Hi Marta, our biggest customer builds ready-to-run radio-control cars, 1/10 and 1/8 scale, and wants a standard-size digital steering servo from us: 30,000 a year. They reopen the price every autumn, so I want the works cost under €9 from day one. They'll test for 15 kg·cm at stall and 0.12 s for 60° running free, both at 6 V. Their receiver gives 4.8 to 6 V and no more than 3 A. Steering horns are 20 mm long, so count on the full sideways pull that goes with stall. It should also hold 4 kg·cm for five minutes in still air at 25 °C, swing at least 50° each way, and not break if it runs to the end of its travel at full torque. Play at the horn: 1° at most. Weather is -10 to 50 °C, with plenty of dust. Keep it under 70 g with its lead.

It has to drop into trays that already exist. The opening is 41 x 20.5 mm, with four mounting points on 48.5 x 10 mm for the usual 4.4 mm rubber mounts. There's 31 mm of room below the top of the tray plate and 18 mm above it. It goes in from above, tilted, with its lead already on. The horn fits the common 25-tooth, 5.9 mm spline with an M3 screw. The lead must reach a receiver 250 mm away and end in the usual three-way plug at 2.54 mm pitch.

For making it, we have our assembly hall, a toolroom, presses and lathes. Around us are firms for sheet metal, plastics and rubber, die casting, powder and injection-moulded metal, heat treatment, plating, circuit boards, and gear cutting from module 0.3 up. Motors, bearings and screws come from the usual catalogues. Send me a layout when you have one.

**Design reasoning**

## What steering asks of the servo

15 kg·cm is 1.47 N·m. On a 20 mm horn that is 1.47 / 0.020 = 74 N of side pull, above the case. 60° in 0.12 s is 500°/s, or 83 rpm.

The price points to a brushed iron-core motor. A brushless one needs three half-bridges and a way to sense its rotor. A can 17 mm across stands in a 20.5 mm opening with walls round it. Such a motor, 18 mm long, runs at 23,000 rpm. Lead and bridge add 0.14 Ω to its 2.07 Ω, so it draws 6 / 2.21 = 2.7 A at stall and gives 6.65 mN·m.

With a train efficiency of 0.81, torque needs a ratio of at least 1.47 / (0.00665 x 0.81) = 273. Speed allows at most 23,000 / 83.3 = 276. The train therefore has to land between them.

## Getting motor, train and sensor into the opening

The body is 40.5 x 20.2 mm at its widest, which leaves at most 17.8 mm inside round the motor and 17.4 mm round the gears, or 17.9 mm where the wall is thinned for the output wheel.

| Choice | Taken | Rejected, and why |
|---|---|---|
| Motor | upright, under a gear deck | Crosswise, its 18 mm can exceeds the 17.8 mm room. Lengthwise, it needs a right-angle mesh. |
| Stages | four | Three need 6.5:1 each. On a 10-tooth pinion of module 0.3 that is a 19.5 mm wheel in 17.4 mm. |
| Gear axes | two pins, with the train folded back | One axis per gear adds up to 38.45 mm of centres in a 37.7 mm room. |
| Case | glass-filled PBT | Aluminium adds about 10 g, which uses up the 70 g, and machining on every piece. |
| Angle sensor | potentiometer on the output's axis | A magnet and chip need a second board up at the deck. |

The motor stands at y = -10.25, the far pin at -9.8, the centre pin at -0.8 and the output at 10.2, measured from the middle of the case.

## Four meshes, from brass to hard steel

The teeth are 10:53, 12:48, 12:48 and 13:42, which make 274. The first three meshes are module 0.3 and the last 0.4.

At stall the tooth forces grow from 4.4 N (6.65 mN·m / 1.5 mm) through about 18 N and 67 N to 175 N (1.47 N·m / 8.4 mm). Brass carries the first mesh cheaply. The second wheel is 42CrMo4 as sold. The last two meshes see an estimated 1,400 MPa on their flanks, so all their teeth are hardened.

The far pin has to stand almost over the motor's own pinion. A moulded hood covers that pinion and carries the pin in a post, and the second wheel is a bell that turns round the hood with 0.4 mm to spare. Wheels that overlap stand 0.6 mm apart.

Gears 1 to 3, each a wheel pressed on its pinion, run greased on plain hardened pins, which cost less than bearings. The centre pin takes about 250 N from its two upper meshes. At 2.0 mm that bends it with an estimated 600 MPa; at 1.5 mm it would be (2 / 1.5)³ = 2.4 times as much.

For the play limit, each tooth of the last two meshes is thinned by only 0.015 mm, and the seats of pins, motor and bearings are held within 0.03 mm of their places.

## Holding the output against the horn

The tooth force along the line of action is 175 / cos 20° = 186 N. It acts 2.5 mm above the lower bearing's centre. The horn's 74 N acts 3.8 mm above the upper bearing's, and the bearings are 9.1 mm apart.

- Upper bearing, 6 x 10 x 3: (74 x 12.9 + 186 x 2.5) / 9.1 = 156 N, against a static 218 N.
- Lower bearing, 5 x 11 x 3: (186 x 6.6 + 74 x 3.8) / 9.1 = 166 N, against 281 N.

The lower bearing sits inside a skirt under the output wheel, on a hollow post of the deck. The post bends with 166 x 1.6 / 9.7 mm³ = 27 MPa. End play of 0.1 mm each way keeps the closing of the case from preloading the bearings.

## Reading the angle and ending the travel

The potentiometer's shaft comes up through the hollow post into an acetal insert in the output gear. Two spring jaws grip its flats without slack and slide along them, so end play puts no more than about 2 N on the wiper.

The controller uses 60° each way. At 90° a dog on the wheel meets a lug in the top cover: 1.47 / 0.0061 = 240 N on 3 mm², or 80 MPa.

## Materials and processes

| Piece | Material | Process, and what it asks |
|---|---|---|
| Three case shells | PBT-GF30 | injection moulding; drafted walls, middle shell cored from both ends |
| Output gear | 42CrMo4 | metal injection moulding, which gives teeth, spline, dog and pocket in one shot at 30,000; then tapped, hardened, seats ground, nickel-plated |
| Motor pinion, first wheel | brass C360 | turned, hobbed; the wheel also broached |
| Second wheel | 42CrMo4 | turned, broached, hobbed |
| Third wheel, three pinions | 16MnCr5 | turned, hobbed, case-hardened; the wheel also broached |
| Three pin bushes | brass C360 | turned |
| Drive insert | acetal | injection moulding |
| Grommet | NBR | rubber moulding |
| Board | FR4 | etched, placed, reflowed |
| Label, insulating pad | PET, foam | die cut |

PBT takes up little water, so the gear centres stay put; nylon would swell.

Motor, potentiometer, bearings, pins, screws, sensor connector and lead are bought.

## Board, heat and lead

The board lies flat under the motor, whose two tags are soldered straight into it. Three 30 mm wires join the potentiometer to it through a small plug. A thermistor at the can folds the drive back from 85 °C, and a stall is cut to a third after 2 s. By the same thermistor the controller must also limit a cold motor at start and stall, evenly from full drive at 20 °C to 90% at -10 °C, since cold copper would let the current pass 3 A. This cold limit isn't in the model yet.

The 300 mm lead has three cores and leaves through a rubber grommet only 3.5 mm above the base, so that the case can tilt into the tray lead first.

## Building it and opening it again

1. Press the deck bush and far pin into the middle case. Tilt gear 1 in under the post, then press the centre pin through it.
2. Fit potentiometer and motor from below.
3. Stack gear 2, the output gear with its insert and lower bearing, then gear 3, and grease them.
4. Press two bushes and the upper bearing into the top cover, and set it on its two pegs, which engage before the pins meet their bushes.
5. Plug in the potentiometer, seat the board with lead and grommet, and solder the motor's tags.
6. Close the bottom cover with four 2 x 30 screws from below, and stick on the label.

The same four screws release both covers. Gear 3, the output gear and gear 2 then lift out in that order; gear 1 stays, held by the pressed centre pin.

## Check against the brief

| Target | Verdict |
|---|---|
| 15 kg·cm at 6 V | 1.47 N·m calculated, with almost no margin; to be tested. The motor's maker must guarantee 7.1 mN·m as a minimum. |
| 0.12 s for 60° | 0.12 s running free, calculated; to be tested. Under 1% is in hand and the train's drag isn't counted, so the motor's least speed must be set to cover it. From rest about 0.16 s. |
| 4.8 to 6 V, 3 A at most | missed at -10 °C as drawn; 2.7 A at stall at room temperature. At full drive a motor at -10 °C, whose copper has less resistance, would draw about 3.1 A, so the controller must be given the limit of 90% drive at start and stall: 0.9 x 3.1 = 2.8 A, still above the 2.7 A that the torque needs. Both margins are under a tenth and motors vary in resistance, so current and torque must still be measured at -10 °C. The torque and speed hold only at 6 V. |
| Pull of a 20 mm horn | met by the bearings, which stay below their static ratings. Not yet shown for the post: its 27 MPa is low against some 130 MPa for cool PBT-GF30, but the sharp corner at its foot, heat and repeated pulls have to be worked out. |
| 4 kg·cm for 5 min | to be tested; estimated 5 kg·cm for six minutes |
| 50° each way | met, 60° |
| Full torque at end of travel | to be tested; 80 MPa on the lug at stall, and more when the gear runs into it at speed; that blow is to be calculated from the rotor's inertia before release |
| Play of 1° | to be tested; estimated 0.8°, if the mould is corrected after its first shots |
| -10 to 50 °C | to be tested; a hot day shortens the holding time |
| Dust | to be tested; lips at the seams, 0.1 mm gap round the shaft |
| 70 g | met, 59.4 g |
| Opening and mounting points | met, 40.5 x 20.2 mm body, 4.4 mm holes on 48.5 x 10 mm |
| Tilting in with the lead on | to be tested; estimated to take 40.9 of the 41 mm |
| 31 mm below, 18 mm above | met by the bare servo, 27.4 and 15.4 mm; rubber mounts, horn and screw head share the 2.6 mm left above, to be checked with the customer's parts |
| Horn, plug, 250 mm reach | met; 25 teeth and M3, three ways at 2.54 mm, 300 mm lead |
| Under €9 | not costed; served by the brushed motor, moulded case, brass first stage, plain pins and moulded output gear |

Two more points stay open. Nothing seals the case against water; the customer must say whether the cars run in the wet, in which case seams and shaft need seals. And a plastic case holds the motor's heat in; if the five-minute hold fails, the can needs a path for its heat.

design.py (build123d, millimetres) builds the pieces and their assembly, and ends with product, the parts list, where each made piece names the folder of its shop programs. Its other words: bodies: what moves as one, the first standing still; joins: how the copies of a body hold; joints: a tree, each at 0 in the pose drawn; stops: copies that meet at the end of a range; couples: gears, screws, belts and cables; cables: drawn only; order: each copy with the way it comes from, and how far; show: about six seconds of the product at work; stands: false if it is held, hung or bolted down; mounted: what a wall, door or bench holds; yearly: how many are made in a year; spec: the ratings, loads, sizes and flows of such a product; turn: leaves its place by turning; drives: what moves each axis; tolerances: datums, sizes and fits that matter, by piece. Part 1 of 2:

FILE: design.py
"""Standard digital RC servo, 15 kg cm and 0.12 s for 60 degrees at 6 V.

z runs up along the spline, y along the case toward the lead, x across. The three shells
share the case's datum, the middle of its base; gears, pins and bearings stand on their own axes.
"""

import math
from collections import namedtuple
from functools import cache

from build123d import *


# ---- Case
DRAFT, RIB_DRAFT = 0.5, 1.0
WALL, LOWER_WALL = 1.3, 1.2  # round the gears, and round motor and board
LOWER_SEAM, UPPER_SEAM = 5.8, 27.0
CASE_W, CASE_L, CASE_R = 20.2, 40.5, 1.4  # at the lower seam, where the case is widest; for the standard chassis opening, 41 x 20.5
COVER_W, COVER_L, COVER_R = 20.0, 40.3, 1.2  # at the upper seam
SCREW_PITCH_X, SCREW_PITCH_Y = 15.6, 35.8
SCREW_D, SCREW_L, SCREW_HEAD_D, SCREW_HEAD_H = 2.0, 30.0, 3.2, 1.3
SCREW_CLEAR_D, SCREW_WAIST_D, SCREW_PILOT_D, SCREW_PILOT_TOPS = 2.3, 2.2, 1.7, (33.1, 34.4)
COLUMN_R, INSIDE_R, INSIDE_CORNER_R = 2.0, 0.35, 0.6
TONGUE_T, TONGUE_H, TONGUE_PLAY = 0.45, 0.7, 0.05
TONGUE_SIDE_L, TONGUE_END_L, TONGUE_END_PLAY, REBATE_H = 26.0, 9.0, 0.12, 0.85
PEG_X, PEG_Y, PEG_D, PEG_L = 8.35, 15.3, 1.5, 2.2  # two pegs set the top cover to the deck, before the pins meet their bushes
PEG_PLAY, PEG_SLOT, PEG_ROOT_R, PEG_BOSS_R = 0.04, 0.2, 1.1, 1.5
BURY = 0.3  # how far a rib runs into its wall, or a cut into the open
LEAD_IN = 0.3  # chamfer of bores, seats and pegs

# ---- Bottom cover
BOTTOM_DRAFT, SEAM_STEP = 1.0, 0.05
FLOOR = 1.2
BASE_CHAMFER = 0.5
RELIEF_H, RELIEF_R, RELIEF_DRAFT = 1.0, 2.2, 3.0
RELIEF_WALL = 0.9
HEAD_SEAT_D, HEAD_SEAT_Z = 3.4, 1.5
LEDGE_YS, LEDGE_W, LEDGE_REACH = (-13.0, 11.0), 1.0, 7.7

# ---- Top cover
ROOF_Z, ROOF_EDGE_R = 36.9, 0.5
ROOF_T = 1.2
SHOULDER_Z, KNEE_Y, KNEE_R = 34.3, -5.5, 40.0
BACK_BEVEL_Y, BACK_Z = 17.9, 34.9
Section = namedtuple("Section", "z width y0 y1 corner_r")
PANEL, PANEL_NOTCH_R = Section(37.2, 17.8, 1.2, 17.6, 0.3), 3.7
PLATFORM_FOOT, PLATFORM, PLATFORM_EDGE_R = Section(34.6, 18.8, -15.4, -0.1, 1.0), Section(38.1, 17.9, -12.4, -0.4, 0.5), 0.25
PLATFORM_HOLLOW = Section(33.4, 16.5, -14.9, -1.4, 0.6), Section(36.7, 15.7, -12.2, -1.6, 0.6)
RECESS_W, RECESS_L, RECESS_Y, RECESS_DEPTH = 16.4, 10.2, -6.5, 0.2
LABEL_MARGIN, LABEL_R, LABEL_T = 0.25, 0.5, 0.15
TAB_R, TAB_Z, STEP_TAPER = 2.6, 38.4, 0.1
BOSS_FOOT_D, BOSS_TOP_D, BOSS_Z, BOSS_EDGE_R = 14.4, 11.6, 39.3, 0.4
STEP_D, STEP_Z, STEP_EDGE_R, SHAFT_HOLE_D = 10.1, 39.6, 0.15, 6.2
EAR_Z, EAR_T, EAR_W, EAR_SPAN, EAR_CORNER_R, EAR_ROOT = 27.4, 2.3, 18.0, 54.4, 0.3, 0.4
EAR_HOLE_D, EAR_SLOT_W, EAR_PITCH_X, EAR_PITCH_Y = 4.4, 2.6, 10.0, 48.5  # the standard servo's hole pattern
GUSSET_T, GUSSET_H, GUSSET_L = 1.2, 0.9, 6.8
PIN_BOSS_Z, BOSS_TAPER = 35.5, 0.05
RING_SHOULDER_W, RING_CLEAR = 0.6, 0.15
WHEEL_ROOM_R = 8.95
LUG_X, LUG_Z, LUG_T, BUTTRESS_W, BUTTRESS_L = 5.4, 32.9, 1.2, 1.8, 4.2

# ---- Gear train: 53/10 x 48/12 x 48/12 x 42/13 = 274, at an efficiency of 0.81
# Wheels that overlap stand 0.6 apart, of which end play takes 0.25 at most.
Gear = namedtuple("Gear", "module teeth shift backlash z0 z1")
SHIFT, PRESSURE_ANGLE = 0.35, 20
BACKLASH, CLOSE_BACKLASH = 0.03, 0.015  # off each tooth; with the play of pins and bearings the horn rocks 0.8 degrees
MOTOR_PINION = Gear(0.3, 10, SHIFT, BACKLASH, 23.6, 26.1)
WHEEL_1 = Gear(0.3, 53, -SHIFT, BACKLASH, 24.75, 25.75)
PINION_1 = Gear(0.3, 12, SHIFT, BACKLASH, 24.6, 28.15)
WHEEL_2 = Gear(0.3, 48, -SHIFT, BACKLASH, 26.35, 27.65)
PINION_2 = Gear(0.3, 12, SHIFT, CLOSE_BACKLASH, 30.6, 35.3)
WHEEL_3 = Gear(0.3, 48, -SHIFT, CLOSE_BACKLASH, 33.0, 35.2)
PINION_3 = Gear(0.4, 13, SHIFT, CLOSE_BACKLASH, 28.25, 35.35)
OUTPUT_WHEEL = Gear(0.4, 42, -SHIFT, CLOSE_BACKLASH, 28.4, 32.4)
BELL_D, BELL_BORE_D, BELL_CEILING, BELL_TOP, BELL_CHAMFER = 10.6, 9.0, 30.8, 32.4, 0.3
PRESS, HARD_PRESS, EDGE = 0.02, 0.01, 0.15  # teeth and pins run in white lithium grease
Stub = namedtuple("Stub", "d length press mouth_d")  # the turned-down teeth that key a wheel, and the countersink that leads them in
STUB_1 = Stub(3.8, WHEEL_1.z1 - PINION_1.z0, PRESS, 3.9)
STUB_2 = Stub(3.8, BELL_TOP - PINION_2.z0, PRESS, 3.9)
STUB_3 = Stub(5.5, PINION_3.z1 - WHEEL_3.z0, HARD_PRESS, 5.6)


def centres(pinion, wheel):
    return pinion.module * (pinion.teeth + wheel.teeth) / 2


OUTPUT_Y = 10.2
CENTRE_Y = OUTPUT_Y - centres(PINION_3, OUTPUT_WHEEL)
FAR_Y = CENTRE_Y - centres(PINION_1, WHEEL_2)
MOTOR_Y = CENTRE_Y - centres(MOTOR_PINION, WHEEL_1)

# ---- Pins and bushes: each pin is pressed in at its foot and slides into its bush in the top cover
LOWER_BUSH_Z, UPPER_BUSH_Z = 22.95, 35.4
BUSH_L, BUSH_PRESS = 1.6, 0.03  # the bushes are knurled, and drawn plain
Pin = namedtuple("Pin", "d length z0")
CENTRE_PIN = Pin(2.0, 13.8, LOWER_BUSH_Z)  # 250 N from the last two meshes bend it with 600 MPa at stall
FAR_PIN = Pin(1.5, 9.0, 27.7)
PIN_PLAY = 0.025  # the pinions are reamed before hardening, since no grinding wheel enters them
BUSH_PLAY, PIN_PRESS, POST_PRESS = 0.01, 0.01, 0.015
Bush = namedtuple("Bush", "bore d boss_r")
DECK_BUSH = Bush(CENTRE_PIN.d - PIN_PRESS, 4.0, 3.0)
CENTRE_BUSH = Bush(CENTRE_PIN.d + BUSH_PLAY, 3.5, 2.75)
FAR_BUSH = Bush(FAR_PIN.d + BUSH_PLAY, 3.0, 2.45)

# ---- Output gear
SPLINE_TEETH, SPLINE_D, SPLINE_ROOT_D, SPLINE_LAND = 25, 5.9, 5.2, 0.16  # the standard 25T horn spline, with an M3 horn screw
SPLINE_Z, SPLINE_TOP, SPLINE_CHAMFER = 39.4, 42.8, 0.2  # below the spline the plain journal runs through the cover
METAL_DRAFT = 0.3  # the spline is moulded in metal, not rolled
DOG_W, DOG_L, DOG_H, DOG_R, DOG_CORNER_R = 2.0, 2.4, 2.5, 6.1, 0.3  # the stop dog: 240 N on 3 mm2 of its lug at stall
TRAVEL = 90  # each way to the stops; the controller uses 60 of it
HORN_THREAD_D, HORN_THREAD_L, HORN_DRILL_D, HORN_DRILL_L, HORN_MOUTH_D = 3.0, 6.0, 2.5, 7.0, 3.5
Bearing = namedtuple("Bearing", "bore outside width z0")
UPPER_BEARING = Bearing(6.0, 10.0, 3.0, 35.5)  # MR106ZZ
LOWER_BEARING = Bearing(5.0, 11.0, 3.0, 26.4)  # open 685 (ISO 618/5; only the shielded one is 5 wide), in a skirt under the wheel
FLOAT = 0.1  # the output's end play each way, so that closing the case never preloads its bearings
RING_CHAMFER, RING_PLAY, RING_PRESS = 0.1, 0.01, 0.02
JOURNAL_D, RING_SEAT_D = UPPER_BEARING.bore - 0.015, LOWER_BEARING.outside - 0.01  # g6 and N7 once plated
SHOULDER_D, SKIRT_D, RING_RELIEF_D, RING_RELIEF_H = 6.7, 13.4, 9.4, 0.2
RUN_OUT_W, RUN_OUT_DEPTH = 0.4, 0.3  # a groove in the floor of the seat, for the grinding wheel
POCKET_L, POCKET_W, POCKET_R, POCKET_TOP = 4.6, 4.0, 1.2, 33.7  # for the drive insert

# ---- Drive insert: its jaws hold the potentiometer's flats without slack, and slide along them at 2 N
INSERT_Z, INSERT_CAP_H, INSERT_PRESS = 29.7, 1.4, 0.08
JAW_W, JAW_T, JAW_GAP, JAW_GRIP, JAW_MOUTH, JAW_LIP_Z = 2.6, 0.9, 0.2, 0.06, 2.4, 0.5

# ---- Middle case
DECK_Z0, DECK_Z1 = 22.1, 23.7
RIB_T, RIB_H = 1.0, 2.1
PARTITION_T, PARTITION_Z = 1.1, 13.0
POCKET_PLAY, PILOT_PLAY, PILOT_CHAMFER = 0.1, 0.02, 0.2
MOTOR_PILOT_PLAY = 0.01
CENTRE_BOSS_TOP, POT_BOSS_TOP = 24.4, 24.1
HOLDER_T, HOLDER_X, POT_FRAME_L = 1.2, 7.5, 8.0
HOOD_R, HOOD_FRONT, HOOD_CEILING, HOOD_TOP = 3.65, 1.2, 26.4, 27.6
POST_TOP, POST_DRAFT = 30.5, 3.2
COLLAR_D, COLLAR_FRONT, SPIGOT_TOP, SPIGOT_BORE_D = 6.4, 1.2, 29.1, 3.3
COLLAR_TOP, SPIGOT_D = LOWER_BEARING.z0 - FLOAT, LOWER_BEARING.bore - RING_PLAY

# ---- Motor
MOTOR_D, MOTOR_L, MOTOR_SHAFT_D = 17.0, 18.0, 1.5
MOTOR_BOSS_D, MOTOR_BOSS_H, MOTOR_REAR_BOSS_H, MOTOR_END_T = 5.0, 1.1, 0.4, 2.0
MOTOR_SCREW_PITCH, MOTOR_SCREW_D, MOTOR_SCREW_L, MOTOR_SCREW_CLEAR_D = 12.0, 1.6, 3.0, 1.9
MOTOR_SEAT_D, MOTOR_SEAT_Z = 3.6, 23.3  # sunk, so that the screws grip 1.8 deep; they are set with thread lock
MOTOR_TAG_PITCH, MOTOR_TAG_W, MOTOR_TAG_T, MOTOR_TAG_L = 12.0, 1.2, 0.3, 2.0
MOTOR_EDGE_R, MOTOR_THRUST_T, MOTOR_FLOAT, RUNNING_GAP = 0.6, 0.5, 0.1, 0.02
ARMATURE_D, ARMATURE_L, ARMATURE_Z, AIR_GAP = 12.0, 9.5, -3.0, 0.25
POLE_SLOT_W, POLE_SLOT_DEPTH, COMMUTATOR_D = 1.2, 2.5, 3.2

# ---- Potentiometer
POT_W, POT_L, POT_H, POT_R, POT_GAP = 10.0, 10.0, 4.4, 0.8, 0.1
WIPER_D, WIPER_T, WIPER_Z, WIPER_GAP = 8.0, 1.5, 1.1, 0.15
POT_PILOT_D, POT_PILOT_H = 4.0, 0.8
POT_SHAFT_D, POT_FLATS, POT_FLAT_Z, POT_SHAFT_TOP = 3.0, 1.6, 29.1, 31.6
POT_EAR_OFFSET, POT_EAR_T, POT_EAR_D, POT_EAR_HOLE_D = 7.2, 0.8, 3.8, 2.0
POT_LUG_PITCH, POT_LUG_OFFSET, POT_LUG_W, POT_LUG_T, POT_LUG_L = 2.5, 4.0, 1.0, 0.3, 2.0
POT_SCREW_D, POT_SCREW_L, POT_SCREW_PILOT_D, POT_SCREW_PILOT_L = 1.7, 5.0, 1.35, 4.8
POT_FRAME_Z = 19.6
POT_Z = DECK_Z0 - POT_GAP - POT_H
# its 30 mm wires end in a JST SH plug, three ways at 1.0
SH_PITCH, SH_W, SH_T, SH_H, SH_FLOOR = 1.0, 5.0, 2.9, 4.25, 1.3
SH_NOSE_W, SH_NOSE_T, SH_KEY, SH_PLUG_L, SH_WAY, SH_GRIP = 4.0, 1.7, 0.4, 5.0, 0.85, 0.02
SH_AT, POT_WIRE_D, POT_WIRE_BEND = (-4.4, 1.3), 0.8, 3.0

# ---- Board, pad, grommet and lead
BOARD_W, BOARD_YS, BOARD_T, BOARD_Z, BOARD_PLAY = 17.0, (-18.5, 15.0), 0.8, 2.8, 0.3
BOARD_TOP = BOARD_Z + BOARD_T
BOARD_NOTCH_X, BOARD_NOTCH_Y = 5.4, 15.4
TAG_HOLE_D, LEAD_HOLE_D = 1.5, 0.9
LEAD_PAD_Y, LEAD_PAD_PITCH = 12.8, 2.1
PAD_W, PAD_L, PAD_R, PAD_T = 14.0, 28.0, 2.0, 0.5
CORE_D, LEAD_Z = 1.4, 3.5  # the lead leaves this low so that the case tilts into the chassis opening, lead first
NECK_W, NOTCH_DRAFT, NECK_SQUEEZE = 7.0, 4.0, 0.2
FLANGE_MARGIN, FLANGE_T = 0.6, 1.0
SLEEVE_W, SLEEVE_H, SLEEVE_R, SLEEVE_L, SLEEVE_TAPER = 8.6, 2.8, 0.6, 2.5, 3.0
PLUG_PITCH, PLUG_W, PLUG_L, PLUG_T, PLUG_BEVEL, PLUG_AT = 2.54, 7.9, 14.0, 2.6, 0.5, (36.0, 40.0)  # JR-type plug, three sockets
CRIMP_W, CRIMP_L, SOCKET_W, SOCKET_L = 1.6, 3.0, 0.9, 6.0

UP = (Align.CENTER, Align.CENTER, Align.MIN)
DOWN = (Align.CENTER, Align.CENTER, Align.MAX)


def level(z):
    return Plane.XY.offset(z)


def lean(height, angle=DRAFT):
    """How far a drafted face moves over a height."""
    return height * math.tan(math.radians(angle))


def drafted(sketch, height, angle=DRAFT, end_r=0.0):
    """A level sketch extruded up or down, narrowing as it goes; end_r rounds the edges of its far end."""
    solids = []
    for face in sketch.faces():
        way = (0, 0, math.copysign(1, height))
        with BuildPart() as prism:
            extrude(face, amount=abs(height), dir=way)
            sides = [side for side in prism.faces() if abs(side.normal_at().Z) < 0.5]
            draft(sides, Plane(face.center(), z_dir=way), angle)
            if end_r:
                fillet(prism.faces().sort_by(Axis((0, 0, 0), way))[-1].edges(), end_r)
        solids.append(prism.part)
    return solids


def running_bore(pin):
    return pin.d + PIN_PLAY


def screw_places():
    return GridLocations(SCREW_PITCH_X, SCREW_PITCH_Y, 2, 2)


def peg_places():
    return Locations((PEG_X, PEG_Y, UPPER_SEAM), (-PEG_X, -PEG_Y, UPPER_SEAM))


# ================================================================ sketches


def corners(radius, pitch_x=SCREW_PITCH_X, pitch_y=SCREW_PITCH_Y, reach=4.0):
    """A round about each screw, carried out past the corner of the case."""
    with BuildSketch() as rounds:
        with GridLocations(pitch_x + reach, pitch_y + reach, 2, 2):
            RectangleRounded(reach + 2 * radius, reach + 2 * radius, radius)
    return rounds.sketch


def section_outline(section):
    with BuildSketch(level(section.z)) as outline:
        with Locations((0, (section.y0 + section.y1) / 2)):
            RectangleRounded(section.width, section.y1 - section.y0, section.corner_r)
    return outline.sketch


def room_outline(z, width, length, column_r=COLUMN_R):
    """The inside of a shell, with a screw column in each corner."""
    with BuildSketch(level(z)) as room:
        Rectangle(width, length)
        add(corners(column_r), mode=Mode.SUBTRACT)
        fillet([v for v in room.vertices() if abs(v.X) > width / 2 - 0.01 or abs(v.Y) > length / 2 - 0.01], INSIDE_CORNER_R)
    return room.sketch


def tongues(z, width, length, ends=(-1, 1), rebates=False):
    """Straight tongues on the inner half of a rim, or the rebates that take them."""
    play, end_play, run_in = (TONGUE_PLAY, TONGUE_END_PLAY, BURY) if rebates else (0, 0, 0)
    reach = TONGUE_T + play + run_in
    with BuildSketch(level(z)) as rim:
        with GridLocations(width + 2 * (TONGUE_T + play) - reach, 0, 2, 1):
            Rectangle(reach, TONGUE_SIDE_L + 2 * end_play)
        with Locations(*((0, end * (length / 2 + TONGUE_T + play - reach / 2)) for end in ends)):
            Rectangle(TONGUE_END_L + 2 * end_play, reach)
    return rim.sketch


def roof_profile(inset=0.0):
    """The top cover from the side: level at the shaft, bevelled behind it, and falling to the far shoulder."""
    end = COVER_L / 2
    with BuildSketch(Plane.YZ) as side:
        Polygon((-end - 1, UPPER_SEAM - 2), (end + 1, UPPER_SEAM - 2),
                (end + 1, BACK_Z - (ROOF_Z - BACK_Z) / (end - BACK_BEVEL_Y)), (BACK_BEVEL_Y, ROOF_Z), (KNEE_Y, ROOF_Z),
                (-end - 1, SHOULDER_Z - (ROOF_Z - SHOULDER_Z) / (end + KNEE_Y)), align=None)
        fillet(side.vertices().sort_by_distance((KNEE_Y, ROOF_Z, 0))[0], KNEE_R)
        if inset:
            offset(amount=-inset, kind=Kind.INTERSECTION)
    return side.sketch


def notch_profile(y, grow=0.0):
    """The grommet's neck, and the notch of the bottom cover that holds it, seen along the lead."""
    foot = LEAD_Z - SLEEVE_H / 2
    with BuildSketch(Plane.XZ.offset(-y)) as neck:
        with Locations((0, (foot + LOWER_SEAM) / 2)):
            Trapezoid(NECK_W + 2 * grow, LOWER_SEAM - foot + 2 * grow, 90 - NOTCH_DRAFT, rotation=180)
    return neck.sketch


def tip_d(gear):
    return gear.module * (gear.teeth + 2 + 2 * gear.shift)


def gear_outline(gear, tip=None, thinner=0.0):
    """Involute teeth with round roots; the first tooth points along +x."""
    module, teeth, shift = gear[:3]
    alpha = math.radians(PRESSURE_ANGLE)
    base = module * teeth / 2 * math.cos(alpha)
    root = module * (teeth / 2 - 1.25 + shift)
    foot, top = root + 0.15 * module, (tip or tip_d(gear)) / 2

    def half(r):
        roll = math.acos(min(base / r, 1))
        thickness = math.pi / 2 + 2 * shift * math.tan(alpha) - (gear.backlash + thinner) / module
        return thickness / teeth + math.tan(alpha) - alpha - math.tan(roll) + roll

    def point(r, turn):
        return r * math.cos(turn), r * math.sin(turn)

    start = base if base > foot + 0.1 * module else foot
    flank = (start, (start + top) / 2, top)
    pitch = 2 * math.pi / teeth
    with BuildLine() as tooth:
        for side in (-1, 1):
            ThreePointArc(*(point(r, side * half(r)) for r in flank))
            if start > foot:
                Line(*(point(r, side * half(r)) for r in (foot, start)))
        ThreePointArc(point(top, -half(top)), point(top, 0), point(top, half(top)))
        ThreePointArc(point(foot, half(foot)), point(root, pitch / 2), point(foot, pitch - half(foot)))
    with BuildSketch() as outline:
        make_face([edge.rotate(Axis.Z, 360 * k / teeth) for k in range(teeth) for edge in tooth.edges()])
    return outline.sketch


def spline_outline(z):
    """Straight-sided teeth with a land at tip and root."""
    pitch, land = 2 * math.pi / SPLINE_TEETH, SPLINE_LAND / SPLINE_D
    tooth = ((SPLINE_D, -land), (SPLINE_D, land), (SPLINE_ROOT_D, pitch / 2 - land / 2), (SPLINE_ROOT_D, pitch / 2 + land / 2))
    with BuildSketch(level(z)) as outline:
        Polygon(*((d / 2 * math.cos(k * pitch + turn), d / 2 * math.sin(k * pitch + turn)) for k in range(SPLINE_TEETH) for d, turn in tooth),
                align=None)
    return outline.sketch


def keyed_hole(pinion, stub):
    """The toothed hole of a wheel, a press fit on its pinion's stub."""
    return gear_outline(pinion, stub.d - stub.press, stub.press)


def half_section(points):
    with BuildSketch(Plane.XZ) as section:
        Polygon(*points, align=None)
    return section.sketch


def bore_section(d, length):
    """The inner side of a half section, from the top down: a bore with a lead-in at each end."""
    return [(d / 2 + LEAD_IN, length), (d / 2, length - LEAD_IN), (d / 2, LEAD_IN), (d / 2 + LEAD_IN, 0)]


# ================================================================ case


@cache
def top_room():
    """The gear room under the top cover"""
    with BuildPart() as room:
        add(drafted(room_outline(UPPER_SEAM, COVER_W - 2 * WALL, COVER_L - 2 * WALL), ROOF_Z - UPPER_SEAM))
        with peg_places():
            Cone(PEG_ROOT_R, PEG_ROOT_R + lean(ROOF_Z - UPPER_SEAM), ROOF_Z - UPPER_SEAM, align=UP, mode=Mode.SUBTRACT)
        with Locations((0, OUTPUT_Y, UPPER_SEAM)):
            Cone(WHEEL_ROOM_R + lean(LUG_Z - UPPER_SEAM), WHEEL_ROOM_R, LUG_Z - UPPER_SEAM, align=UP)
        extrude(roof_profile(ROOF_T), amount=COVER_W, both=True, mode=Mode.INTERSECT)
        loft([section_outline(section) for section in PLATFORM_HOLLOW])
        extrude(tongues(UPPER_SEAM, COVER_W - 2 * WALL, COVER_L - 2 * WALL, rebates=True), amount=REBATE_H)
    return room.part


@cache
def make_top_cover():
    ear_top, wall_y = EAR_Z + EAR_T, COVER_L / 2
    root_y = wall_y - lean(ROOF_Z - EAR_Z)
    with BuildPart() as cover:
        with BuildSketch(level(EAR_Z), mode=Mode.PRIVATE) as plan:
            RectangleRounded(COVER_W, COVER_L, COVER_R)
        add(drafted(plan.sketch, PLATFORM.z - EAR_Z))
        extrude(roof_profile(), amount=COVER_W, both=True, mode=Mode.INTERSECT)
        walls = [face for face in cover.faces() if 0 < face.normal_at().Z < 0.1]
        fillet([edge for face in walls for edge in face.edges() if edge.bounding_box().min.Z > SHOULDER_Z - 1], ROOF_EDGE_R)
        with BuildSketch(level(UPPER_SEAM)):
            RectangleRounded(COVER_W, COVER_L, COVER_R)
        extrude(amount=EAR_Z - UPPER_SEAM)

        # label platform, the tab over the centre pin, and the recess
        loft([section_outline(PLATFORM_FOOT), section_outline(PLATFORM)])
        fillet(cover.faces().sort_by(Axis.Z)[-1].edges(), PLATFORM_EDGE_R)
        with Locations((0, CENTRE_Y, ROOF_Z)):
            Cone(TAB_R + STEP_TAPER, TAB_R, TAB_Z - ROOF_Z, align=UP)
        with BuildSketch(level(PLATFORM.z - RECESS_DEPTH)):
            with Locations((0, RECESS_Y)):
                RectangleRounded(RECESS_W, RECESS_L, LABEL_R)
        extrude(amount=TAB_Z - PLATFORM.z + RECESS_DEPTH, mode=Mode.SUBTRACT)

        # raised panel and the stepped boss round the shaft
        with BuildSketch(level(ROOF_Z)):
            with Locations((0, (PANEL.y0 + PANEL.y1) / 2)):
                RectangleRounded(PANEL.width, PANEL.y1 - PANEL.y0, PANEL.corner_r)
            with Locations((0, CENTRE_Y)):
                Circle(PANEL_NOTCH_R, mode=Mode.SUBTRACT)
        extrude(amount=PANEL.z - ROOF_Z)
        with BuildSketch(Plane.XZ.offset(-OUTPUT_Y)) as boss:
            Polygon((0, PANEL.z), (BOSS_FOOT_D / 2, PANEL.z), (BOSS_TOP_D / 2, BOSS_Z), (STEP_D / 2 + STEP_TAPER, BOSS_Z),
                    (STEP_D / 2, STEP_Z), (0, STEP_Z), align=None)
            for rim, radius in (((BOSS_TOP_D / 2, BOSS_Z, 0), BOSS_EDGE_R), ((STEP_D / 2, STEP_Z, 0), STEP_EDGE_R)):
                fillet(boss.vertices().sort_by_distance(rim)[0], radius)
        revolve(axis=Axis((0, OUTPUT_Y, 0), (0, 0, 1)))

        # ears, with a bevel at the root and a gusset each
        with BuildSketch(level(EAR_Z), mode=Mode.PRIVATE) as ears:
            RectangleRounded(EAR_W, EAR_SPAN, EAR_CORNER_R)
            with GridLocations(EAR_PITCH_X, EAR_PITCH_Y, 2, 2):
                Circle(EAR_HOLE_D / 2, mode=Mode.SUBTRACT)
            with GridLocations(EAR_PITCH_X, EAR_SPAN, 2, 2):
                Rectangle(EAR_SLOT_W, EAR_SPAN - EAR_PITCH_Y, mode=Mode.SUBTRACT)
        add(drafted(ears.sketch, EAR_T, RIB_DRAFT))
        for reach, rise, width in ((EAR_ROOT, EAR_ROOT, COVER_W - 2 * COVER_R), (GUSSET_L, GUSSET_H, GUSSET_T)):
            with BuildSketch(Plane.YZ):
                Polygon((-wall_y - reach, ear_top), (wall_y + reach, ear_top),
                        (root_y, ear_top + rise), (-root_y, ear_top + rise), align=None)
            extrude(amount=width / 2, both=True)

        # inside: gear room, bosses for the bearing and the bushes, stop lugs with a buttress each, pegs
        add(top_room(), mode=Mode.SUBTRACT)
        for y, bush in ((CENTRE_Y, CENTRE_BUSH), (FAR_Y, FAR_BUSH)):
            seat = (bush.d - BUSH_PRESS) / 2
            with Locations((0, y, PIN_BOSS_Z)):
                Cone(bush.boss_r, bush.boss_r + BOSS_TAPER, ROOF_Z - PIN_BOSS_Z, align=UP)
                Cylinder(seat, UPPER_BUSH_Z + BUSH_L - PIN_BOSS_Z, align=UP, mode=Mode.SUBTRACT)
                Cone(seat + LEAD_IN, seat, LEAD_IN, align=UP, mode=Mode.SUBTRACT)
        with Locations((0, OUTPUT_Y, PIN_BOSS_Z)):
            Cylinder(UPPER_BEARING.outside / 2 + ROOF_T, ROOF_T, align=UP)
        with BuildSketch(level(LUG_Z)):
            stop_y, lug_w = OUTPUT_Y - DOG_W / 2, COVER_W / 2 - WALL / 2 - LUG_X
            with Locations((0, stop_y - LUG_T / 2)), GridLocations(2 * LUG_X + lug_w, 0, 2, 1):
                Rectangle(lug_w, LUG_T)
            with Locations((0, stop_y - BUTTRESS_L / 2)), GridLocations(2 * LUG_X + BUTTRESS_W, 0, 2, 1):
                Rectangle(BUTTRESS_W, BUTTRESS_L)
        extrude(amount=ROOF_Z - ROOF_T / 2 - LUG_Z)
        with Locations((0, OUTPUT_Y, PIN_BOSS_Z)):
            add(bearing_pocket(), mode=Mode.SUBTRACT)
        for end, top in zip((-1, 1), SCREW_PILOT_TOPS):
            with Locations((0, end * SCREW_PITCH_Y / 2, UPPER_SEAM)), GridLocations(SCREW_PITCH_X, 0, 2, 1):
                Cylinder(SCREW_PILOT_D / 2, top - UPPER_SEAM, align=UP, mode=Mode.SUBTRACT)
                Cone(SCREW_CLEAR_D / 2, SCREW_PILOT_D / 2, LEAD_IN, align=UP, mode=Mode.SUBTRACT)
        with peg_places():
            Cylinder(PEG_D / 2, PEG_L, align=DOWN)
        chamfer(cover.edges().group_by(Axis.Z)[0], LEAD_IN)
    return cover.part


def bearing_pocket():
    """The upper bearing's seat with its lead-in, the relief over the inner ring, and the shaft's hole."""
    seat = (UPPER_BEARING.outside - RING_PRESS) / 2
    floor = UPPER_BEARING.z0 + UPPER_BEARING.width - PIN_BOSS_Z
    land, top = seat - RING_SHOULDER_W, STEP_Z - PIN_BOSS_Z
    with BuildPart() as pocket:
        revolve(half_section([(0, 0), (seat + LEAD_IN, 0), (seat, LEAD_IN), (seat, floor), (land, floor),
                              (land - RING_CLEAR, floor + RING_CLEAR), (SHAFT_HOLE_D / 2, floor + RING_CLEAR),
                              (SHAFT_HOLE_D / 2, top), (0, top)]), Axis.Z)
    return pocket.part


def post_r(z):
    """The cone over the motor pinion: hollow up to the hood's ceiling, and the far pin's post above it."""
    return (MOTOR_BOSS_D + MOTOR_PILOT_PLAY) / 2 - lean(z - DECK_Z1, POST_DRAFT)


def hood_hollow():
    with BuildPart() as hollow:
        bore = post_r(DECK_Z1)
        revolve(half_section([(0, DECK_Z0), (bore + LEAD_IN, DECK_Z0), (bore, DECK_Z0 + LEAD_IN), (bore, DECK_Z1),
                              (post_r(HOOD_CEILING), HOOD_CEILING), (0, HOOD_CEILING)]), Axis.Z)
    return hollow.part


def pot_bore():
    pilot, bore = POT_PILOT_D / 2 + PILOT_PLAY, SPIGOT_BORE_D / 2
    with BuildPart() as hollow:
        revolve(half_section([(0, DECK_Z0), (pilot + PILOT_CHAMFER, DECK_Z0), (pilot, DECK_Z0 + PILOT_CHAMFER), (pilot, DECK_Z0 + POT_PILOT_H),
                              (bore + lean(SPIGOT_TOP - DECK_Z0), DECK_Z0 + POT_PILOT_H + LEAD_IN),
                              (bore, SPIGOT_TOP), (0, SPIGOT_TOP)]), Axis.Z)
    return hollow.part


def screw_way(z):
    """Half a screw hole of the middle case: from a seam at z to half height, where the two core pins meet."""
    waist, r = (LOWER_SEAM + UPPER_SEAM) / 2, SCREW_WAIST_D / 2
    with BuildPart() as way:
        revolve(half_section([(0, z), (r + lean(abs(z - waist)), z), (r, waist), (0, waist)]), Axis.Z)
    return way.part


@cache
def make_middle_case():
    inner_w, inner_l = CASE_W - 2 * LOWER_WALL, CASE_L - 2 * LOWER_WALL
    top_w, top_l = COVER_W - 2 * WALL, COVER_L - 2 * WALL
    with BuildPart() as case:
        with BuildSketch(level(LOWER_SEAM), mode=Mode.PRIVATE) as plan:
            RectangleRounded(CASE_W, CASE_L, CASE_R)
        add(drafted(plan.sketch, UPPER_SEAM - LOWER_SEAM))

        # rooms below and above the deck
        add(drafted(room_outline(LOWER_SEAM, inner_w, inner_l), DECK_Z0 - LOWER_SEAM, end_r=INSIDE_R), mode=Mode.SUBTRACT)
        add(drafted(room_outline(UPPER_SEAM, top_w, top_l), DECK_Z1 - UPPER_SEAM, end_r=INSIDE_R), mode=Mode.SUBTRACT)
        extrude(tongues(UPPER_SEAM, top_w, top_l), amount=TONGUE_H)
        extrude(tongues(LOWER_SEAM, inner_w, inner_l, ends=(-1,), rebates=True), amount=REBATE_H, mode=Mode.SUBTRACT)

        # seats of the top cover's pegs: a round one beside the output, and a slot that points at it
        with peg_places():
            Cone(PEG_BOSS_R + BOSS_TAPER, PEG_BOSS_R, UPPER_SEAM - DECK_Z1, align=DOWN)
        with BuildSketch(level(UPPER_SEAM)):
            with Locations((PEG_X, PEG_Y)):
                Circle((PEG_D + PEG_PLAY) / 2)
            with Locations((-PEG_X, -PEG_Y)):
                SlotCenterToCenter(PEG_SLOT, PEG_D + PEG_PLAY, rotation=math.degrees(math.atan2(PEG_Y, PEG_X)))
        extrude(amount=-PEG_L - BURY, mode=Mode.SUBTRACT)

        # under the deck: wall of the motor pocket, frame and screw boss of the potentiometer, ribs that hold the board down
        with BuildSketch(level(DECK_Z0), mode=Mode.PRIVATE) as partition:
            with Locations((0, MOTOR_Y + MOTOR_D / 2 + POCKET_PLAY + PARTITION_T / 2)):
                Rectangle(inner_w + 2 * BURY, PARTITION_T)
        add(drafted(partition.sketch, PARTITION_Z - DECK_Z0))
        with BuildSketch(level(DECK_Z0), mode=Mode.PRIVATE) as frame:
            with Locations((0, OUTPUT_Y)), GridLocations(POT_W + 2 * POCKET_PLAY + RIB_T, 0, 2, 1):
                Rectangle(RIB_T, POT_FRAME_L)
        add(drafted(frame.sketch, POT_FRAME_Z - DECK_Z0, RIB_DRAFT))
        with Locations((0, OUTPUT_Y - POT_EAR_OFFSET, POT_Z + POT_EAR_T)):
            Cone(POT_EAR_D / 2, POT_EAR_D / 2 + BOSS_TAPER, DECK_Z0 - POT_Z - POT_EAR_T, align=UP)
            Cylinder(POT_SCREW_PILOT_D / 2, POT_SCREW_PILOT_L, align=UP, mode=Mode.SUBTRACT)
        with Locations((0, OUTPUT_Y - POT_EAR_OFFSET, DECK_Z1)):
            Cone(POT_EAR_D / 2, POT_EAR_D / 2 - POT_BOSS_TOP + DECK_Z1, POT_BOSS_TOP - DECK_Z1, align=UP)
        with BuildSketch(level(DECK_Z0), mode=Mode.PRIVATE) as ribs:
            rib_w = inner_w / 2 + POCKET_PLAY - HOLDER_X
            with Locations((0, LEDGE_YS[1])), GridLocations(2 * HOLDER_X + rib_w, 0, 2, 1):
                Rectangle(rib_w, HOLDER_T)
        add(drafted(ribs.sketch, BOARD_TOP + BOARD_PLAY - DECK_Z0))
        with Locations((0, LEDGE_YS[1], LOWER_SEAM)), GridLocations(inner_w - 2 * POCKET_PLAY + WALL, 0, 2, 1):
            Box(WALL, 2 * HOLDER_T, LOWER_SEAM - BOARD_Z, align=DOWN, mode=Mode.SUBTRACT)

        # on the deck: hood over the motor pinion with the far pin's post
        with BuildSketch(level(DECK_Z1), mode=Mode.PRIVATE) as hood:
            with Locations((0, MOTOR_Y)):
                Circle(HOOD_R)
            with Locations((0, MOTOR_Y + HOOD_FRONT + HOOD_R)):
                Rectangle(3 * HOOD_R, 2 * HOOD_R, mode=Mode.SUBTRACT)
        add(drafted(hood.sketch, HOOD_TOP - DECK_Z1, RIB_DRAFT))
        with Locations((0, MOTOR_Y, HOOD_CEILING)):
            Cone(post_r(HOOD_CEILING), post_r(POST_TOP), POST_TOP - HOOD_CEILING, align=UP)
        with Locations((0, MOTOR_Y, 0)):
            add(hood_hollow(), mode=Mode.SUBTRACT)
        with Locations((0, FAR_Y, POST_TOP)):
            socket = (FAR_PIN.d - POST_PRESS) / 2
            Cylinder(socket, POST_TOP - FAR_PIN.z0, align=DOWN, mode=Mode.SUBTRACT)
            Cone(socket, socket + LEAD_IN, LEAD_IN, align=DOWN, mode=Mode.SUBTRACT)
        with Locations((0, MOTOR_Y, DECK_Z0)), GridLocations(MOTOR_SCREW_PITCH, 0, 2, 1):
            Cylinder(MOTOR_SCREW_CLEAR_D / 2, DECK_Z1 - DECK_Z0, align=UP, mode=Mode.SUBTRACT)
        with Locations((0, MOTOR_Y, MOTOR_SEAT_Z)), GridLocations(MOTOR_SCREW_PITCH, 0, 2, 1):
            Cone(MOTOR_SEAT_D / 2, MOTOR_SEAT_D / 2 + BOSS_TAPER, DECK_Z1 - MOTOR_SEAT_Z, align=UP, mode=Mode.SUBTRACT)

        # seat of the centre pin's bush, and the hollow boss of the lower bearing with its ribs
        with Locations((0, CENTRE_Y, DECK_Z1)):
            Cone(DECK_BUSH.boss_r + STEP_TAPER, DECK_BUSH.boss_r, CENTRE_BOSS_TOP - DECK_Z1, align=UP)
        with Locations((0, CENTRE_Y, CENTRE_BOSS_TOP)):
            seat = (DECK_BUSH.d - BUSH_PRESS) / 2
            Cylinder(seat, CENTRE_BOSS_TOP - LOWER_BUSH_Z, align=DOWN, mode=Mode.SUBTRACT)
            Cone(seat, seat + LEAD_IN, LEAD_IN, align=DOWN, mode=Mode.SUBTRACT)
        with BuildSketch(level(DECK_Z1), mode=Mode.PRIVATE) as collar:
            with Locations((0, OUTPUT_Y)):
                Circle(COLLAR_D / 2 + lean(COLLAR_TOP - DECK_Z1, RIB_DRAFT))
            with Locations((0, OUTPUT_Y - COLLAR_FRONT - COLLAR_D / 2)):
                Rectangle(2 * COLLAR_D, COLLAR_D, mode=Mode.SUBTRACT)
        add(drafted(collar.sketch, COLLAR_TOP - DECK_Z1, RIB_DRAFT))
        with BuildSketch(level(DECK_Z1), mode=Mode.PRIVATE) as braces:
            with Locations((0, OUTPUT_Y)):
                Rectangle(top_w + 2 * BURY, RIB_T)
                Rectangle(RIB_T, top_l / 2 + BURY - OUTPUT_Y, align=(Align.CENTER, Align.MIN))
        add(drafted(braces.sketch, RIB_H, RIB_DRAFT))
        spigot = SPIGOT_D / 2
        with Locations((0, OUTPUT_Y, DECK_Z1)):
            Cone(spigot + BOSS_TAPER, spigot, COLLAR_TOP - DECK_Z1, align=UP)
        with Locations((0, OUTPUT_Y, COLLAR_TOP)):
            Cylinder(spigot, SPIGOT_TOP - LEAD_IN - COLLAR_TOP, align=UP)
        with Locations((0, OUTPUT_Y, SPIGOT_TOP)):
            Cone(spigot, spigot - PILOT_CHAMFER, LEAD_IN, align=DOWN)
        with Locations((0, OUTPUT_Y, 0)):
            add(pot_bore(), mode=Mode.SUBTRACT)
        with screw_places():
            add([screw_way(LOWER_SEAM), screw_way(UPPER_SEAM)], mode=Mode.SUBTRACT)
    return case.part


@cache
def make_bottom_cover():
    inner_w, inner_l = CASE_W - 2 * LOWER_WALL, CASE_L - 2 * LOWER_WALL
    with BuildPart() as cover:
        with BuildSketch(level(LOWER_SEAM), mode=Mode.PRIVATE) as plan:
            RectangleRounded(CASE_W - 2 * SEAM_STEP, CASE_L - 2 * SEAM_STEP, CASE_R)
        add(drafted(plan.sketch, -LOWER_SEAM, BOTTOM_DRAFT))
        chamfer(cover.edges().group_by(Axis.Z)[0], BASE_CHAMFER)
        add(drafted(corners(RELIEF_R), RELIEF_H, RELIEF_DRAFT), mode=Mode.SUBTRACT)

        # room, with a thicker floor over each relief; tongues; the grommet's notch; ledges for the board
        step = RELIEF_H + FLOOR
        add(drafted(room_outline(LOWER_SEAM, inner_w, inner_l), step - LOWER_SEAM, BOTTOM_DRAFT), mode=Mode.SUBTRACT)
        narrow = 2 * lean(LOWER_SEAM - step, BOTTOM_DRAFT)
        sump = room_outline(step, inner_w - narrow, inner_l - narrow, RELIEF_R + RELIEF_WALL)
        add(drafted(sump, FLOOR - step, BOTTOM_DRAFT, INSIDE_R), mode=Mode.SUBTRACT)
        extrude(tongues(LOWER_SEAM, inner_w, inner_l, ends=(-1,)), amount=TONGUE_H)
        extrude(notch_profile(inner_l / 2 - BURY), amount=LOWER_WALL + BURY, dir=(0, 1, 0), mode=Mode.SUBTRACT)
        with BuildSketch(level(FLOOR), mode=Mode.PRIVATE) as ledges:
            ledge_w = inner_w / 2 + BURY - LEDGE_REACH
            with Locations(*((0, y) for y in LEDGE_YS)), GridLocations(2 * LEDGE_REACH + ledge_w, 0, 2, 1):
                Rectangle(ledge_w, LEDGE_W)
        add(drafted(ledges.sketch, BOARD_Z - FLOOR, RIB_DRAFT))
        with screw_places():
            Cylinder(HEAD_SEAT_D / 2, HEAD_SEAT_Z, align=UP, mode=Mode.SUBTRACT)
            Cylinder(SCREW_CLEAR_D / 2, LOWER_SEAM, align=UP, mode=Mode.SUBTRACT)
    return cover.part


def make_label():
    with BuildPart() as label:
        with BuildSketch():
            RectangleRounded(RECESS_W - 2 * LABEL_MARGIN, RECESS_L - 2 * LABEL_MARGIN, LABEL_R)
        extrude(amount=LABEL_T)
    return label.part


def make_pad():
    """Cushions the parts under the board"""
    with BuildPart() as pad:
        with BuildSketch():
            RectangleRounded(PAD_W, PAD_L, PAD_R)
        extrude(amount=PAD_T)
    return pad.part


def lead_way(y0, y1):
    with BuildPart() as way:
        with BuildSketch(Plane.XZ.offset(-y0)):
            with Locations((0, LEAD_Z)):
                SlotOverall(3 * CORE_D, CORE_D)
        extrude(amount=y1 - y0, dir=(0, 1, 0))
    return way.part


def make_grommet():
    """Closing the case squeezes its neck by 15% onto the lead; y = 0 is the inner face of the wall"""
    wall = LOWER_WALL - SEAM_STEP
    with BuildPart() as grommet:
        extrude(notch_profile(0, NECK_SQUEEZE), amount=wall, dir=(0, 1, 0))
        extrude(notch_profile(0, FLANGE_MARGIN), amount=FLANGE_T, dir=(0, -1, 0))
        with BuildSketch(Plane.XZ.offset(-wall)):
            with Locations((0, LEAD_Z)):
                RectangleRounded(SLEEVE_W, SLEEVE_H, SLEEVE_R)
        extrude(amount=SLEEVE_L, dir=(0, 1, 0), taper=SLEEVE_TAPER)
        add(lead_way(-FLANGE_T, wall + SLEEVE_L), mode=Mode.SUBTRACT)
    return grommet.part


# ================================================================ gears


def width(gear):
    return gear.z1 - gear.z0


def pinion_section(gear, bore, stub):
    r, length = tip_d(gear) / 2, width(gear)
    start = [(stub.d / 2 - EDGE, 0), (stub.d / 2, EDGE), (stub.d / 2, stub.length), (r, stub.length)] if stub else [(r - EDGE, 0), (r, EDGE)]
    return [*start, (r, length - EDGE), (r - EDGE, length), *bore_section(bore, length)]


def pinion(gear, bore, stub=None):
    with BuildPart() as part:
        revolve(half_section(pinion_section(gear, bore, stub)), Axis.Z)
        extrude(gear_outline(gear, tip_d(gear) + 0.02), amount=width(gear), mode=Mode.INTERSECT)
    return part.part


def wheel(gear, pinion_gear, stub):
    """The pinion enters from the top."""
    with BuildPart() as part:
        extrude(gear_outline(gear), amount=width(gear))
        extrude(keyed_hole(pinion_gear, stub), amount=width(gear), mode=Mode.SUBTRACT)
        with Locations(level(width(gear))):
            Cone(0, stub.mouth_d / 2, stub.mouth_d / 2, align=DOWN, mode=Mode.SUBTRACT)
    return part.part


def make_motor_pinion():
    return pinion(MOTOR_PINION, MOTOR_SHAFT_D - PRESS)


def make_first_pinion():
    return pinion(PINION_1, running_bore(CENTRE_PIN), STUB_1)


def make_second_pinion():
    return pinion(PINION_2, running_bore(FAR_PIN), STUB_2)


def make_third_pinion():
    return pinion(PINION_3, running_bore(CENTRE_PIN), STUB_3)


def make_first_wheel():
    return wheel(WHEEL_1, PINION_1, STUB_1)


def make_third_wheel():
    return wheel(WHEEL_3, PINION_3, STUB_3)


def make_second_wheel():
    """A bell that covers the hood and lifts its pinion to the top level."""
    height = BELL_TOP - WHEEL_2.z0
    with BuildPart() as bell:
        Cylinder(BELL_D / 2, height, align=UP)
        chamfer(bell.edges().sort_by(Axis.Z)[-1], BELL_CHAMFER)
        extrude(gear_outline(WHEEL_2), amount=width(WHEEL_2))
        Cylinder(BELL_BORE_D / 2, BELL_CEILING - WHEEL_2.z0, align=UP, mode=Mode.SUBTRACT)
        extrude(keyed_hole(PINION_2, STUB_2), amount=height, mode=Mode.SUBTRACT)
        with Locations(level(height)):
            Cone(0, STUB_2.mouth_d / 2, STUB_2.mouth_d / 2, align=DOWN, mode=Mode.SUBTRACT)
    return bell.part


@cache
def output_blank(stock=0.0):
    """The output gear as moulded, with stock on its two bearing seats; z = 0 is the underside of its wheel."""
    base, face = OUTPUT_WHEEL.z0, width(OUTPUT_WHEEL)
    skirt, seat, spline, top = (z - base for z in (LOWER_BEARING.z0, UPPER_BEARING.z0 - FLOAT, SPLINE_Z, SPLINE_TOP))
    journal, recess, floor = JOURNAL_D / 2 + stock, RING_SEAT_D / 2 - stock, skirt + LOWER_BEARING.width
    land, taper = RING_SEAT_D / 2 - RUN_OUT_W, stock / 3
    with BuildPart() as gear:
        # spline, with its tips chamfered
        add(drafted(spline_outline(spline), top - spline, METAL_DRAFT))
        with Locations(level(top)):
            Cone(SPLINE_D / 2 - SPLINE_CHAMFER + top - spline, SPLINE_D / 2 - SPLINE_CHAMFER, top - spline, align=DOWN, mode=Mode.INTERSECT)
        # skirt, shoulder and journal, the wheel, and the stop dog
        revolve(half_section([(0, skirt), (SKIRT_D / 2, skirt), (SKIRT_D / 2 + lean(-skirt), 0), (SHOULDER_D / 2 + lean(seat), 0),
                              (SHOULDER_D / 2, seat), (journal + taper, seat), (journal, spline - EDGE), (SPLINE_D / 2, spline), (0, spline)]), Axis.Z)
        extrude(gear_outline(OUTPUT_WHEEL), amount=face)
        with BuildSketch(level(face)):
            with Locations((0, DOG_R)):
                RectangleRounded(DOG_W, DOG_L, DOG_CORNER_R)
        extrude(amount=DOG_H)
        # seat of the lower bearing, and pocket of the drive insert
        revolve(half_section([(0, skirt), (RING_SEAT_D / 2 + LEAD_IN, skirt), (recess, skirt + LEAD_IN + stock), (recess - taper, floor + RUN_OUT_DEPTH),
                              (land, floor + RUN_OUT_DEPTH), (land, floor), (RING_RELIEF_D / 2, floor),
                              (RING_RELIEF_D / 2, floor + RING_RELIEF_H), (0, floor + RING_RELIEF_H)]), Axis.Z, mode=Mode.SUBTRACT)
        with BuildSketch():
            RectangleRounded(POCKET_L, POCKET_W, POCKET_R)
        extrude(amount=POCKET_TOP - base, mode=Mode.SUBTRACT)
    return gear.part


@cache
def make_output_gear():
    with BuildPart() as gear:
        add(output_blank())
        with Locations(level(SPLINE_TOP - OUTPUT_WHEEL.z0)):
            Cylinder(HORN_THREAD_D / 2, HORN_THREAD_L, align=DOWN, mode=Mode.SUBTRACT)
            Cylinder(HORN_DRILL_D / 2, HORN_DRILL_L, align=DOWN, mode=Mode.SUBTRACT)
            Cone(0, HORN_MOUTH_D / 2, HORN_MOUTH_D / 2, align=DOWN, mode=Mode.SUBTRACT)
    return gear.part


def plain_bush(bush):
    r = bush.d / 2
    with BuildPart() as part:
        revolve(half_section([(r - EDGE, 0), (r, EDGE), (r, BUSH_L - EDGE), (r - EDGE, BUSH_L), *bore_section(bush.bore, BUSH_L)]), Axis.Z)
    return part.part


def make_deck_bush():
    return plain_bush(DECK_BUSH)


def make_pin_bush():
    return plain_bush(CENTRE_BUSH)


def make_far_pin_bush():
    return plain_bush(FAR_BUSH)


def make_drive_insert():
    """A cap that is pressed into the output gear, with two spring jaws whose flared mouth turns the potentiometer's flats into line."""
    root, back = POCKET_TOP - INSERT_CAP_H - INSERT_Z, POCKET_W / 2 - JAW_GAP
    with BuildPart() as insert:
        with BuildSketch(level(root)):
            RectangleRounded(POCKET_L + INSERT_PRESS, POCKET_W + INSERT_PRESS, POCKET_R + INSERT_PRESS / 2)
        extrude(amount=INSERT_CAP_H)
        chamfer(insert.edges().group_by(Axis.Z)[-1], LEAD_IN)
        with BuildSketch(Plane.YZ):
            Polygon((JAW_MOUTH / 2, 0), (back, 0), (back, root), (back - JAW_T, root), ((POT_FLATS - JAW_GRIP) / 2, JAW_LIP_Z), align=None)
            mirror(about=Plane.YZ)
        extrude(amount=JAW_W / 2, both=True)
    return insert.part

# ================================================================ board


def board_holes():
    """x, y and diameter of the holes for the motor's tags and the lead."""
    return {"motor": [(side * MOTOR_TAG_PITCH / 2, MOTOR_Y, TAG_HOLE_D) for side in (-1, 1)],
            "lead": [(k * LEAD_PAD_PITCH, LEAD_PAD_Y, LEAD_HOLE_D) for k in (-1, 0, 1)]}


def board_outline():
    """Notched for the far screw columns, with a hole under the motor's rear boss."""
    with BuildSketch() as outline:
        with Locations((0, sum(BOARD_YS) / 2)):
            Rectangle(BOARD_W, BOARD_YS[1] - BOARD_YS[0])
        add(corners(COLUMN_R, 2 * (BOARD_NOTCH_X + COLUMN_R), 2 * (BOARD_NOTCH_Y + COLUMN_R)), mode=Mode.SUBTRACT)
        with Locations((0, MOTOR_Y)):
            Circle(MOTOR_BOSS_D / 2 + POCKET_PLAY, mode=Mode.SUBTRACT)
    return outline.sketch


def make_board():
    with BuildPart() as board:
        extrude(board_outline(), amount=BOARD_T)
        for x, y, d in sum(board_holes().values(), []):
            with Locations((x, y)):
                Cylinder(d / 2, BOARD_T, align=UP, mode=Mode.SUBTRACT)
    return board.part


# ================================================================ bought parts


def make_motor_case():
    """Can, magnets and brush cap; z = 0 is the front face."""
    with BuildPart() as can:
        Cylinder(MOTOR_D / 2, MOTOR_L, align=DOWN)
        fillet(can.edges().filter_by(GeomType.CIRCLE), MOTOR_EDGE_R)
        Cylinder(MOTOR_BOSS_D / 2, MOTOR_BOSS_H, align=UP)
        with Locations(level(-MOTOR_L)):
            Cylinder(MOTOR_BOSS_D / 2, MOTOR_REAR_BOSS_H, align=DOWN)
            with GridLocations(MOTOR_TAG_PITCH, 0, 2, 1):
                Box(MOTOR_TAG_T, MOTOR_TAG_W, MOTOR_TAG_L, align=DOWN)
        with Locations(level(-MOTOR_END_T)):
            Cylinder(ARMATURE_D / 2 + AIR_GAP, MOTOR_L - 2 * MOTOR_END_T, align=DOWN, mode=Mode.SUBTRACT)
        with Locations(level(MOTOR_THRUST_T - MOTOR_L)):
            Cylinder(MOTOR_SHAFT_D / 2 + RUNNING_GAP, MOTOR_L + MOTOR_BOSS_H, align=UP, mode=Mode.SUBTRACT)
        with GridLocations(MOTOR_SCREW_PITCH, 0, 2, 1):
            Cylinder(MOTOR_SCREW_D / 2, MOTOR_END_T, align=DOWN, mode=Mode.SUBTRACT)
    return can.part


def make_motor_rotor():
    """Shaft, three-pole armature and commutator."""
    with BuildPart() as rotor:
        with BuildSketch(level(ARMATURE_Z)):
            Circle(ARMATURE_D / 2)
            with PolarLocations(ARMATURE_D / 2, 3):
                Rectangle(2 * POLE_SLOT_DEPTH, POLE_SLOT_W, mode=Mode.SUBTRACT)
        extrude(amount=-ARMATURE_L)
        with Locations(level(-MOTOR_END_T - MOTOR_FLOAT)):
            Cylinder(COMMUTATOR_D / 2, MOTOR_L - 2 * (MOTOR_END_T + MOTOR_FLOAT), align=DOWN)
        with Locations(level(MOTOR_PINION.z1 - DECK_Z0)):
            Cylinder(MOTOR_SHAFT_D / 2, MOTOR_PINION.z1 - DECK_Z0 + MOTOR_L - MOTOR_THRUST_T - MOTOR_FLOAT, align=DOWN)
    return rotor.part


def make_pot_body():
    with BuildPart() as body:
        with BuildSketch():
            RectangleRounded(POT_W, POT_L, POT_R)
        extrude(amount=POT_H)
        with BuildSketch():
            SlotCenterPoint((0, -POT_L / 2), (0, -POT_EAR_OFFSET), POT_EAR_D)
            with Locations((0, -POT_EAR_OFFSET)):
                Circle(POT_EAR_HOLE_D / 2, mode=Mode.SUBTRACT)
        extrude(amount=POT_EAR_T)
        Cylinder(POT_PILOT_D / 2, POT_H + POT_PILOT_H, align=UP)
        with Locations((0, POT_LUG_OFFSET)), GridLocations(POT_LUG_PITCH, 0, 3, 1):
            Box(POT_LUG_W, POT_LUG_T, POT_LUG_L, align=DOWN)
        with Locations(level(WIPER_Z - WIPER_GAP)):
            Cylinder(POT_SHAFT_D / 2 + RUNNING_GAP, POT_H + POT_PILOT_H, align=UP, mode=Mode.SUBTRACT)
            Cylinder(WIPER_D / 2 + 2 * WIPER_GAP, WIPER_T + 2 * WIPER_GAP, align=UP, mode=Mode.SUBTRACT)
    return body.part


def make_pot_shaft():
    """Shaft with two flats, and the wiper's disc."""
    with BuildPart() as shaft:
        with Locations(level(WIPER_Z)):
            Cylinder(WIPER_D / 2, WIPER_T, align=UP)
            Cylinder(POT_SHAFT_D / 2, POT_FLAT_Z - POT_Z - WIPER_Z, align=UP)
        with BuildSketch(level(POT_FLAT_Z - POT_Z)):
            Circle(POT_SHAFT_D / 2)
            Rectangle(2 * POT_SHAFT_D, POT_FLATS, mode=Mode.INTERSECT)
        extrude(amount=POT_SHAFT_TOP - POT_FLAT_Z)
        chamfer(shaft.edges().group_by(Axis.Z)[-1], PILOT_CHAMFER)
    return shaft.part


def sh_nose(grip=0.0):
    """The plug's nose with its two keys, which is also the socket's mouth."""
    with BuildSketch() as nose:
        Rectangle(SH_NOSE_W + grip, SH_NOSE_T + grip)
        with Locations((0, SH_NOSE_T / 2)), GridLocations(SH_NOSE_W + grip - SH_KEY, 0, 2, 1):
            Rectangle(SH_KEY, SH_KEY)
    return nose.sketch


def make_sensor_socket():
    with BuildPart() as socket:
        Box(SH_W, SH_T, SH_H, align=UP)
        extrude(sh_nose().moved(Location((0, 0, SH_FLOOR))), amount=SH_H, mode=Mode.SUBTRACT)
    return socket.part


def make_sensor_plug():
    with BuildPart() as plug:
        extrude(sh_nose(SH_GRIP), amount=SH_PLUG_L)
        chamfer(plug.edges().filter_by(Axis.Y).group_by(Axis.Z)[0].group_by(SortBy.LENGTH)[-1], PILOT_CHAMFER)
        with Locations(level(SH_PLUG_L)):
            Box(SH_W, SH_T, SH_PLUG_L + SH_FLOOR - SH_H, align=DOWN)
            with GridLocations(SH_PITCH, 0, 3, 1):
                Box(SH_WAY, SH_WAY, SH_FLOOR, align=DOWN, mode=Mode.SUBTRACT)
    return plug.part


def bearing_ring(bearing, outer):
    split = (bearing.bore + (bearing.outside - bearing.bore) * 0.3) / 2
    r0, r1 = (split + RUNNING_GAP, bearing.outside / 2) if outer else (bearing.bore / 2, split)
    with BuildPart() as ring:
        Cylinder(r1, bearing.width, align=UP)
        Cylinder(r0, bearing.width, align=UP, mode=Mode.SUBTRACT)
        chamfer(ring.edges().filter_by(GeomType.CIRCLE).group_by(SortBy.RADIUS)[-1 if outer else 0], RING_CHAMFER)
    return ring.part


def make_upper_inner_ring():
    return bearing_ring(UPPER_BEARING, False)


def make_upper_outer_ring():
    return bearing_ring(UPPER_BEARING, True)


def make_lower_inner_ring():
    return bearing_ring(LOWER_BEARING, False)


def make_lower_outer_ring():
    return bearing_ring(LOWER_BEARING, True)


def dowel(d, length):
    with BuildPart() as pin:
        Cylinder(d / 2, length, align=UP)
        chamfer(pin.edges().filter_by(GeomType.CIRCLE), d / 10)
    return pin.part


def make_centre_pin():
    return dowel(CENTRE_PIN.d, CENTRE_PIN.length)


def make_far_pin():
    return dowel(FAR_PIN.d, FAR_PIN.length)


def pan_screw(d, length, head_d, head_h, point_d, point_l):
    """A cross-recessed pan head; z = 0 is the face under it."""
    with BuildPart() as screw:
        Cylinder(head_d / 2, head_h, align=UP)
        fillet(screw.edges().sort_by(Axis.Z)[-1], 0.55 * head_h)
        with Locations(level(head_h)):
            for turn in (0, 90):
                Box(0.55 * head_d, 0.4, 0.6 * head_h, rotation=(0, 0, turn), align=DOWN, mode=Mode.SUBTRACT)
        Cylinder(d / 2, length - point_l, align=DOWN)
        with Locations(level(-length)):
            Cone(point_d / 2, d / 2, point_l, align=UP)
    return screw.part


def make_case_screw():
    return pan_screw(SCREW_D, SCREW_L, SCREW_HEAD_D, SCREW_HEAD_H, point_d=1.4, point_l=0.3)


def make_motor_screw():
    return pan_screw(MOTOR_SCREW_D, MOTOR_SCREW_L, head_d=3.2, head_h=1.3, point_d=1.2, point_l=0.2)


def make_pot_screw():
    return pan_screw(POT_SCREW_D, POT_SCREW_L, head_d=3.2, head_h=1.4, point_d=0.3, point_l=1.4)


def make_plug():
    """y = 0 is where the lead enters; the two bevels key it in the receiver."""
    with BuildPart() as plug:
        Box(PLUG_W, PLUG_L, PLUG_T, align=(Align.CENTER, Align.MAX, Align.MIN))
        chamfer(plug.edges().filter_by(Axis.Y).group_by(Axis.Z)[-1], PLUG_BEVEL)
        for y, side, depth in ((0, CRIMP_W, CRIMP_L), (-PLUG_L, SOCKET_W, SOCKET_L)):
            with Locations((0, y, PLUG_T / 2)), GridLocations(PLUG_PITCH, 0, 3, 1):
                Box(side, 2 * depth, side, mode=Mode.SUBTRACT)
    return plug.part


def meshed(driver, turn, follower, toward):
    """The turn that puts a gap of the follower on a tooth of its mate; toward: from the mate to the follower."""
    return (toward + 180 + 180 / follower.teeth + (toward - turn) * driver.teeth / follower.teeth) % (360 / follower.teeth)


TURN_3 = meshed(OUTPUT_WHEEL, 0, PINION_3, -90)
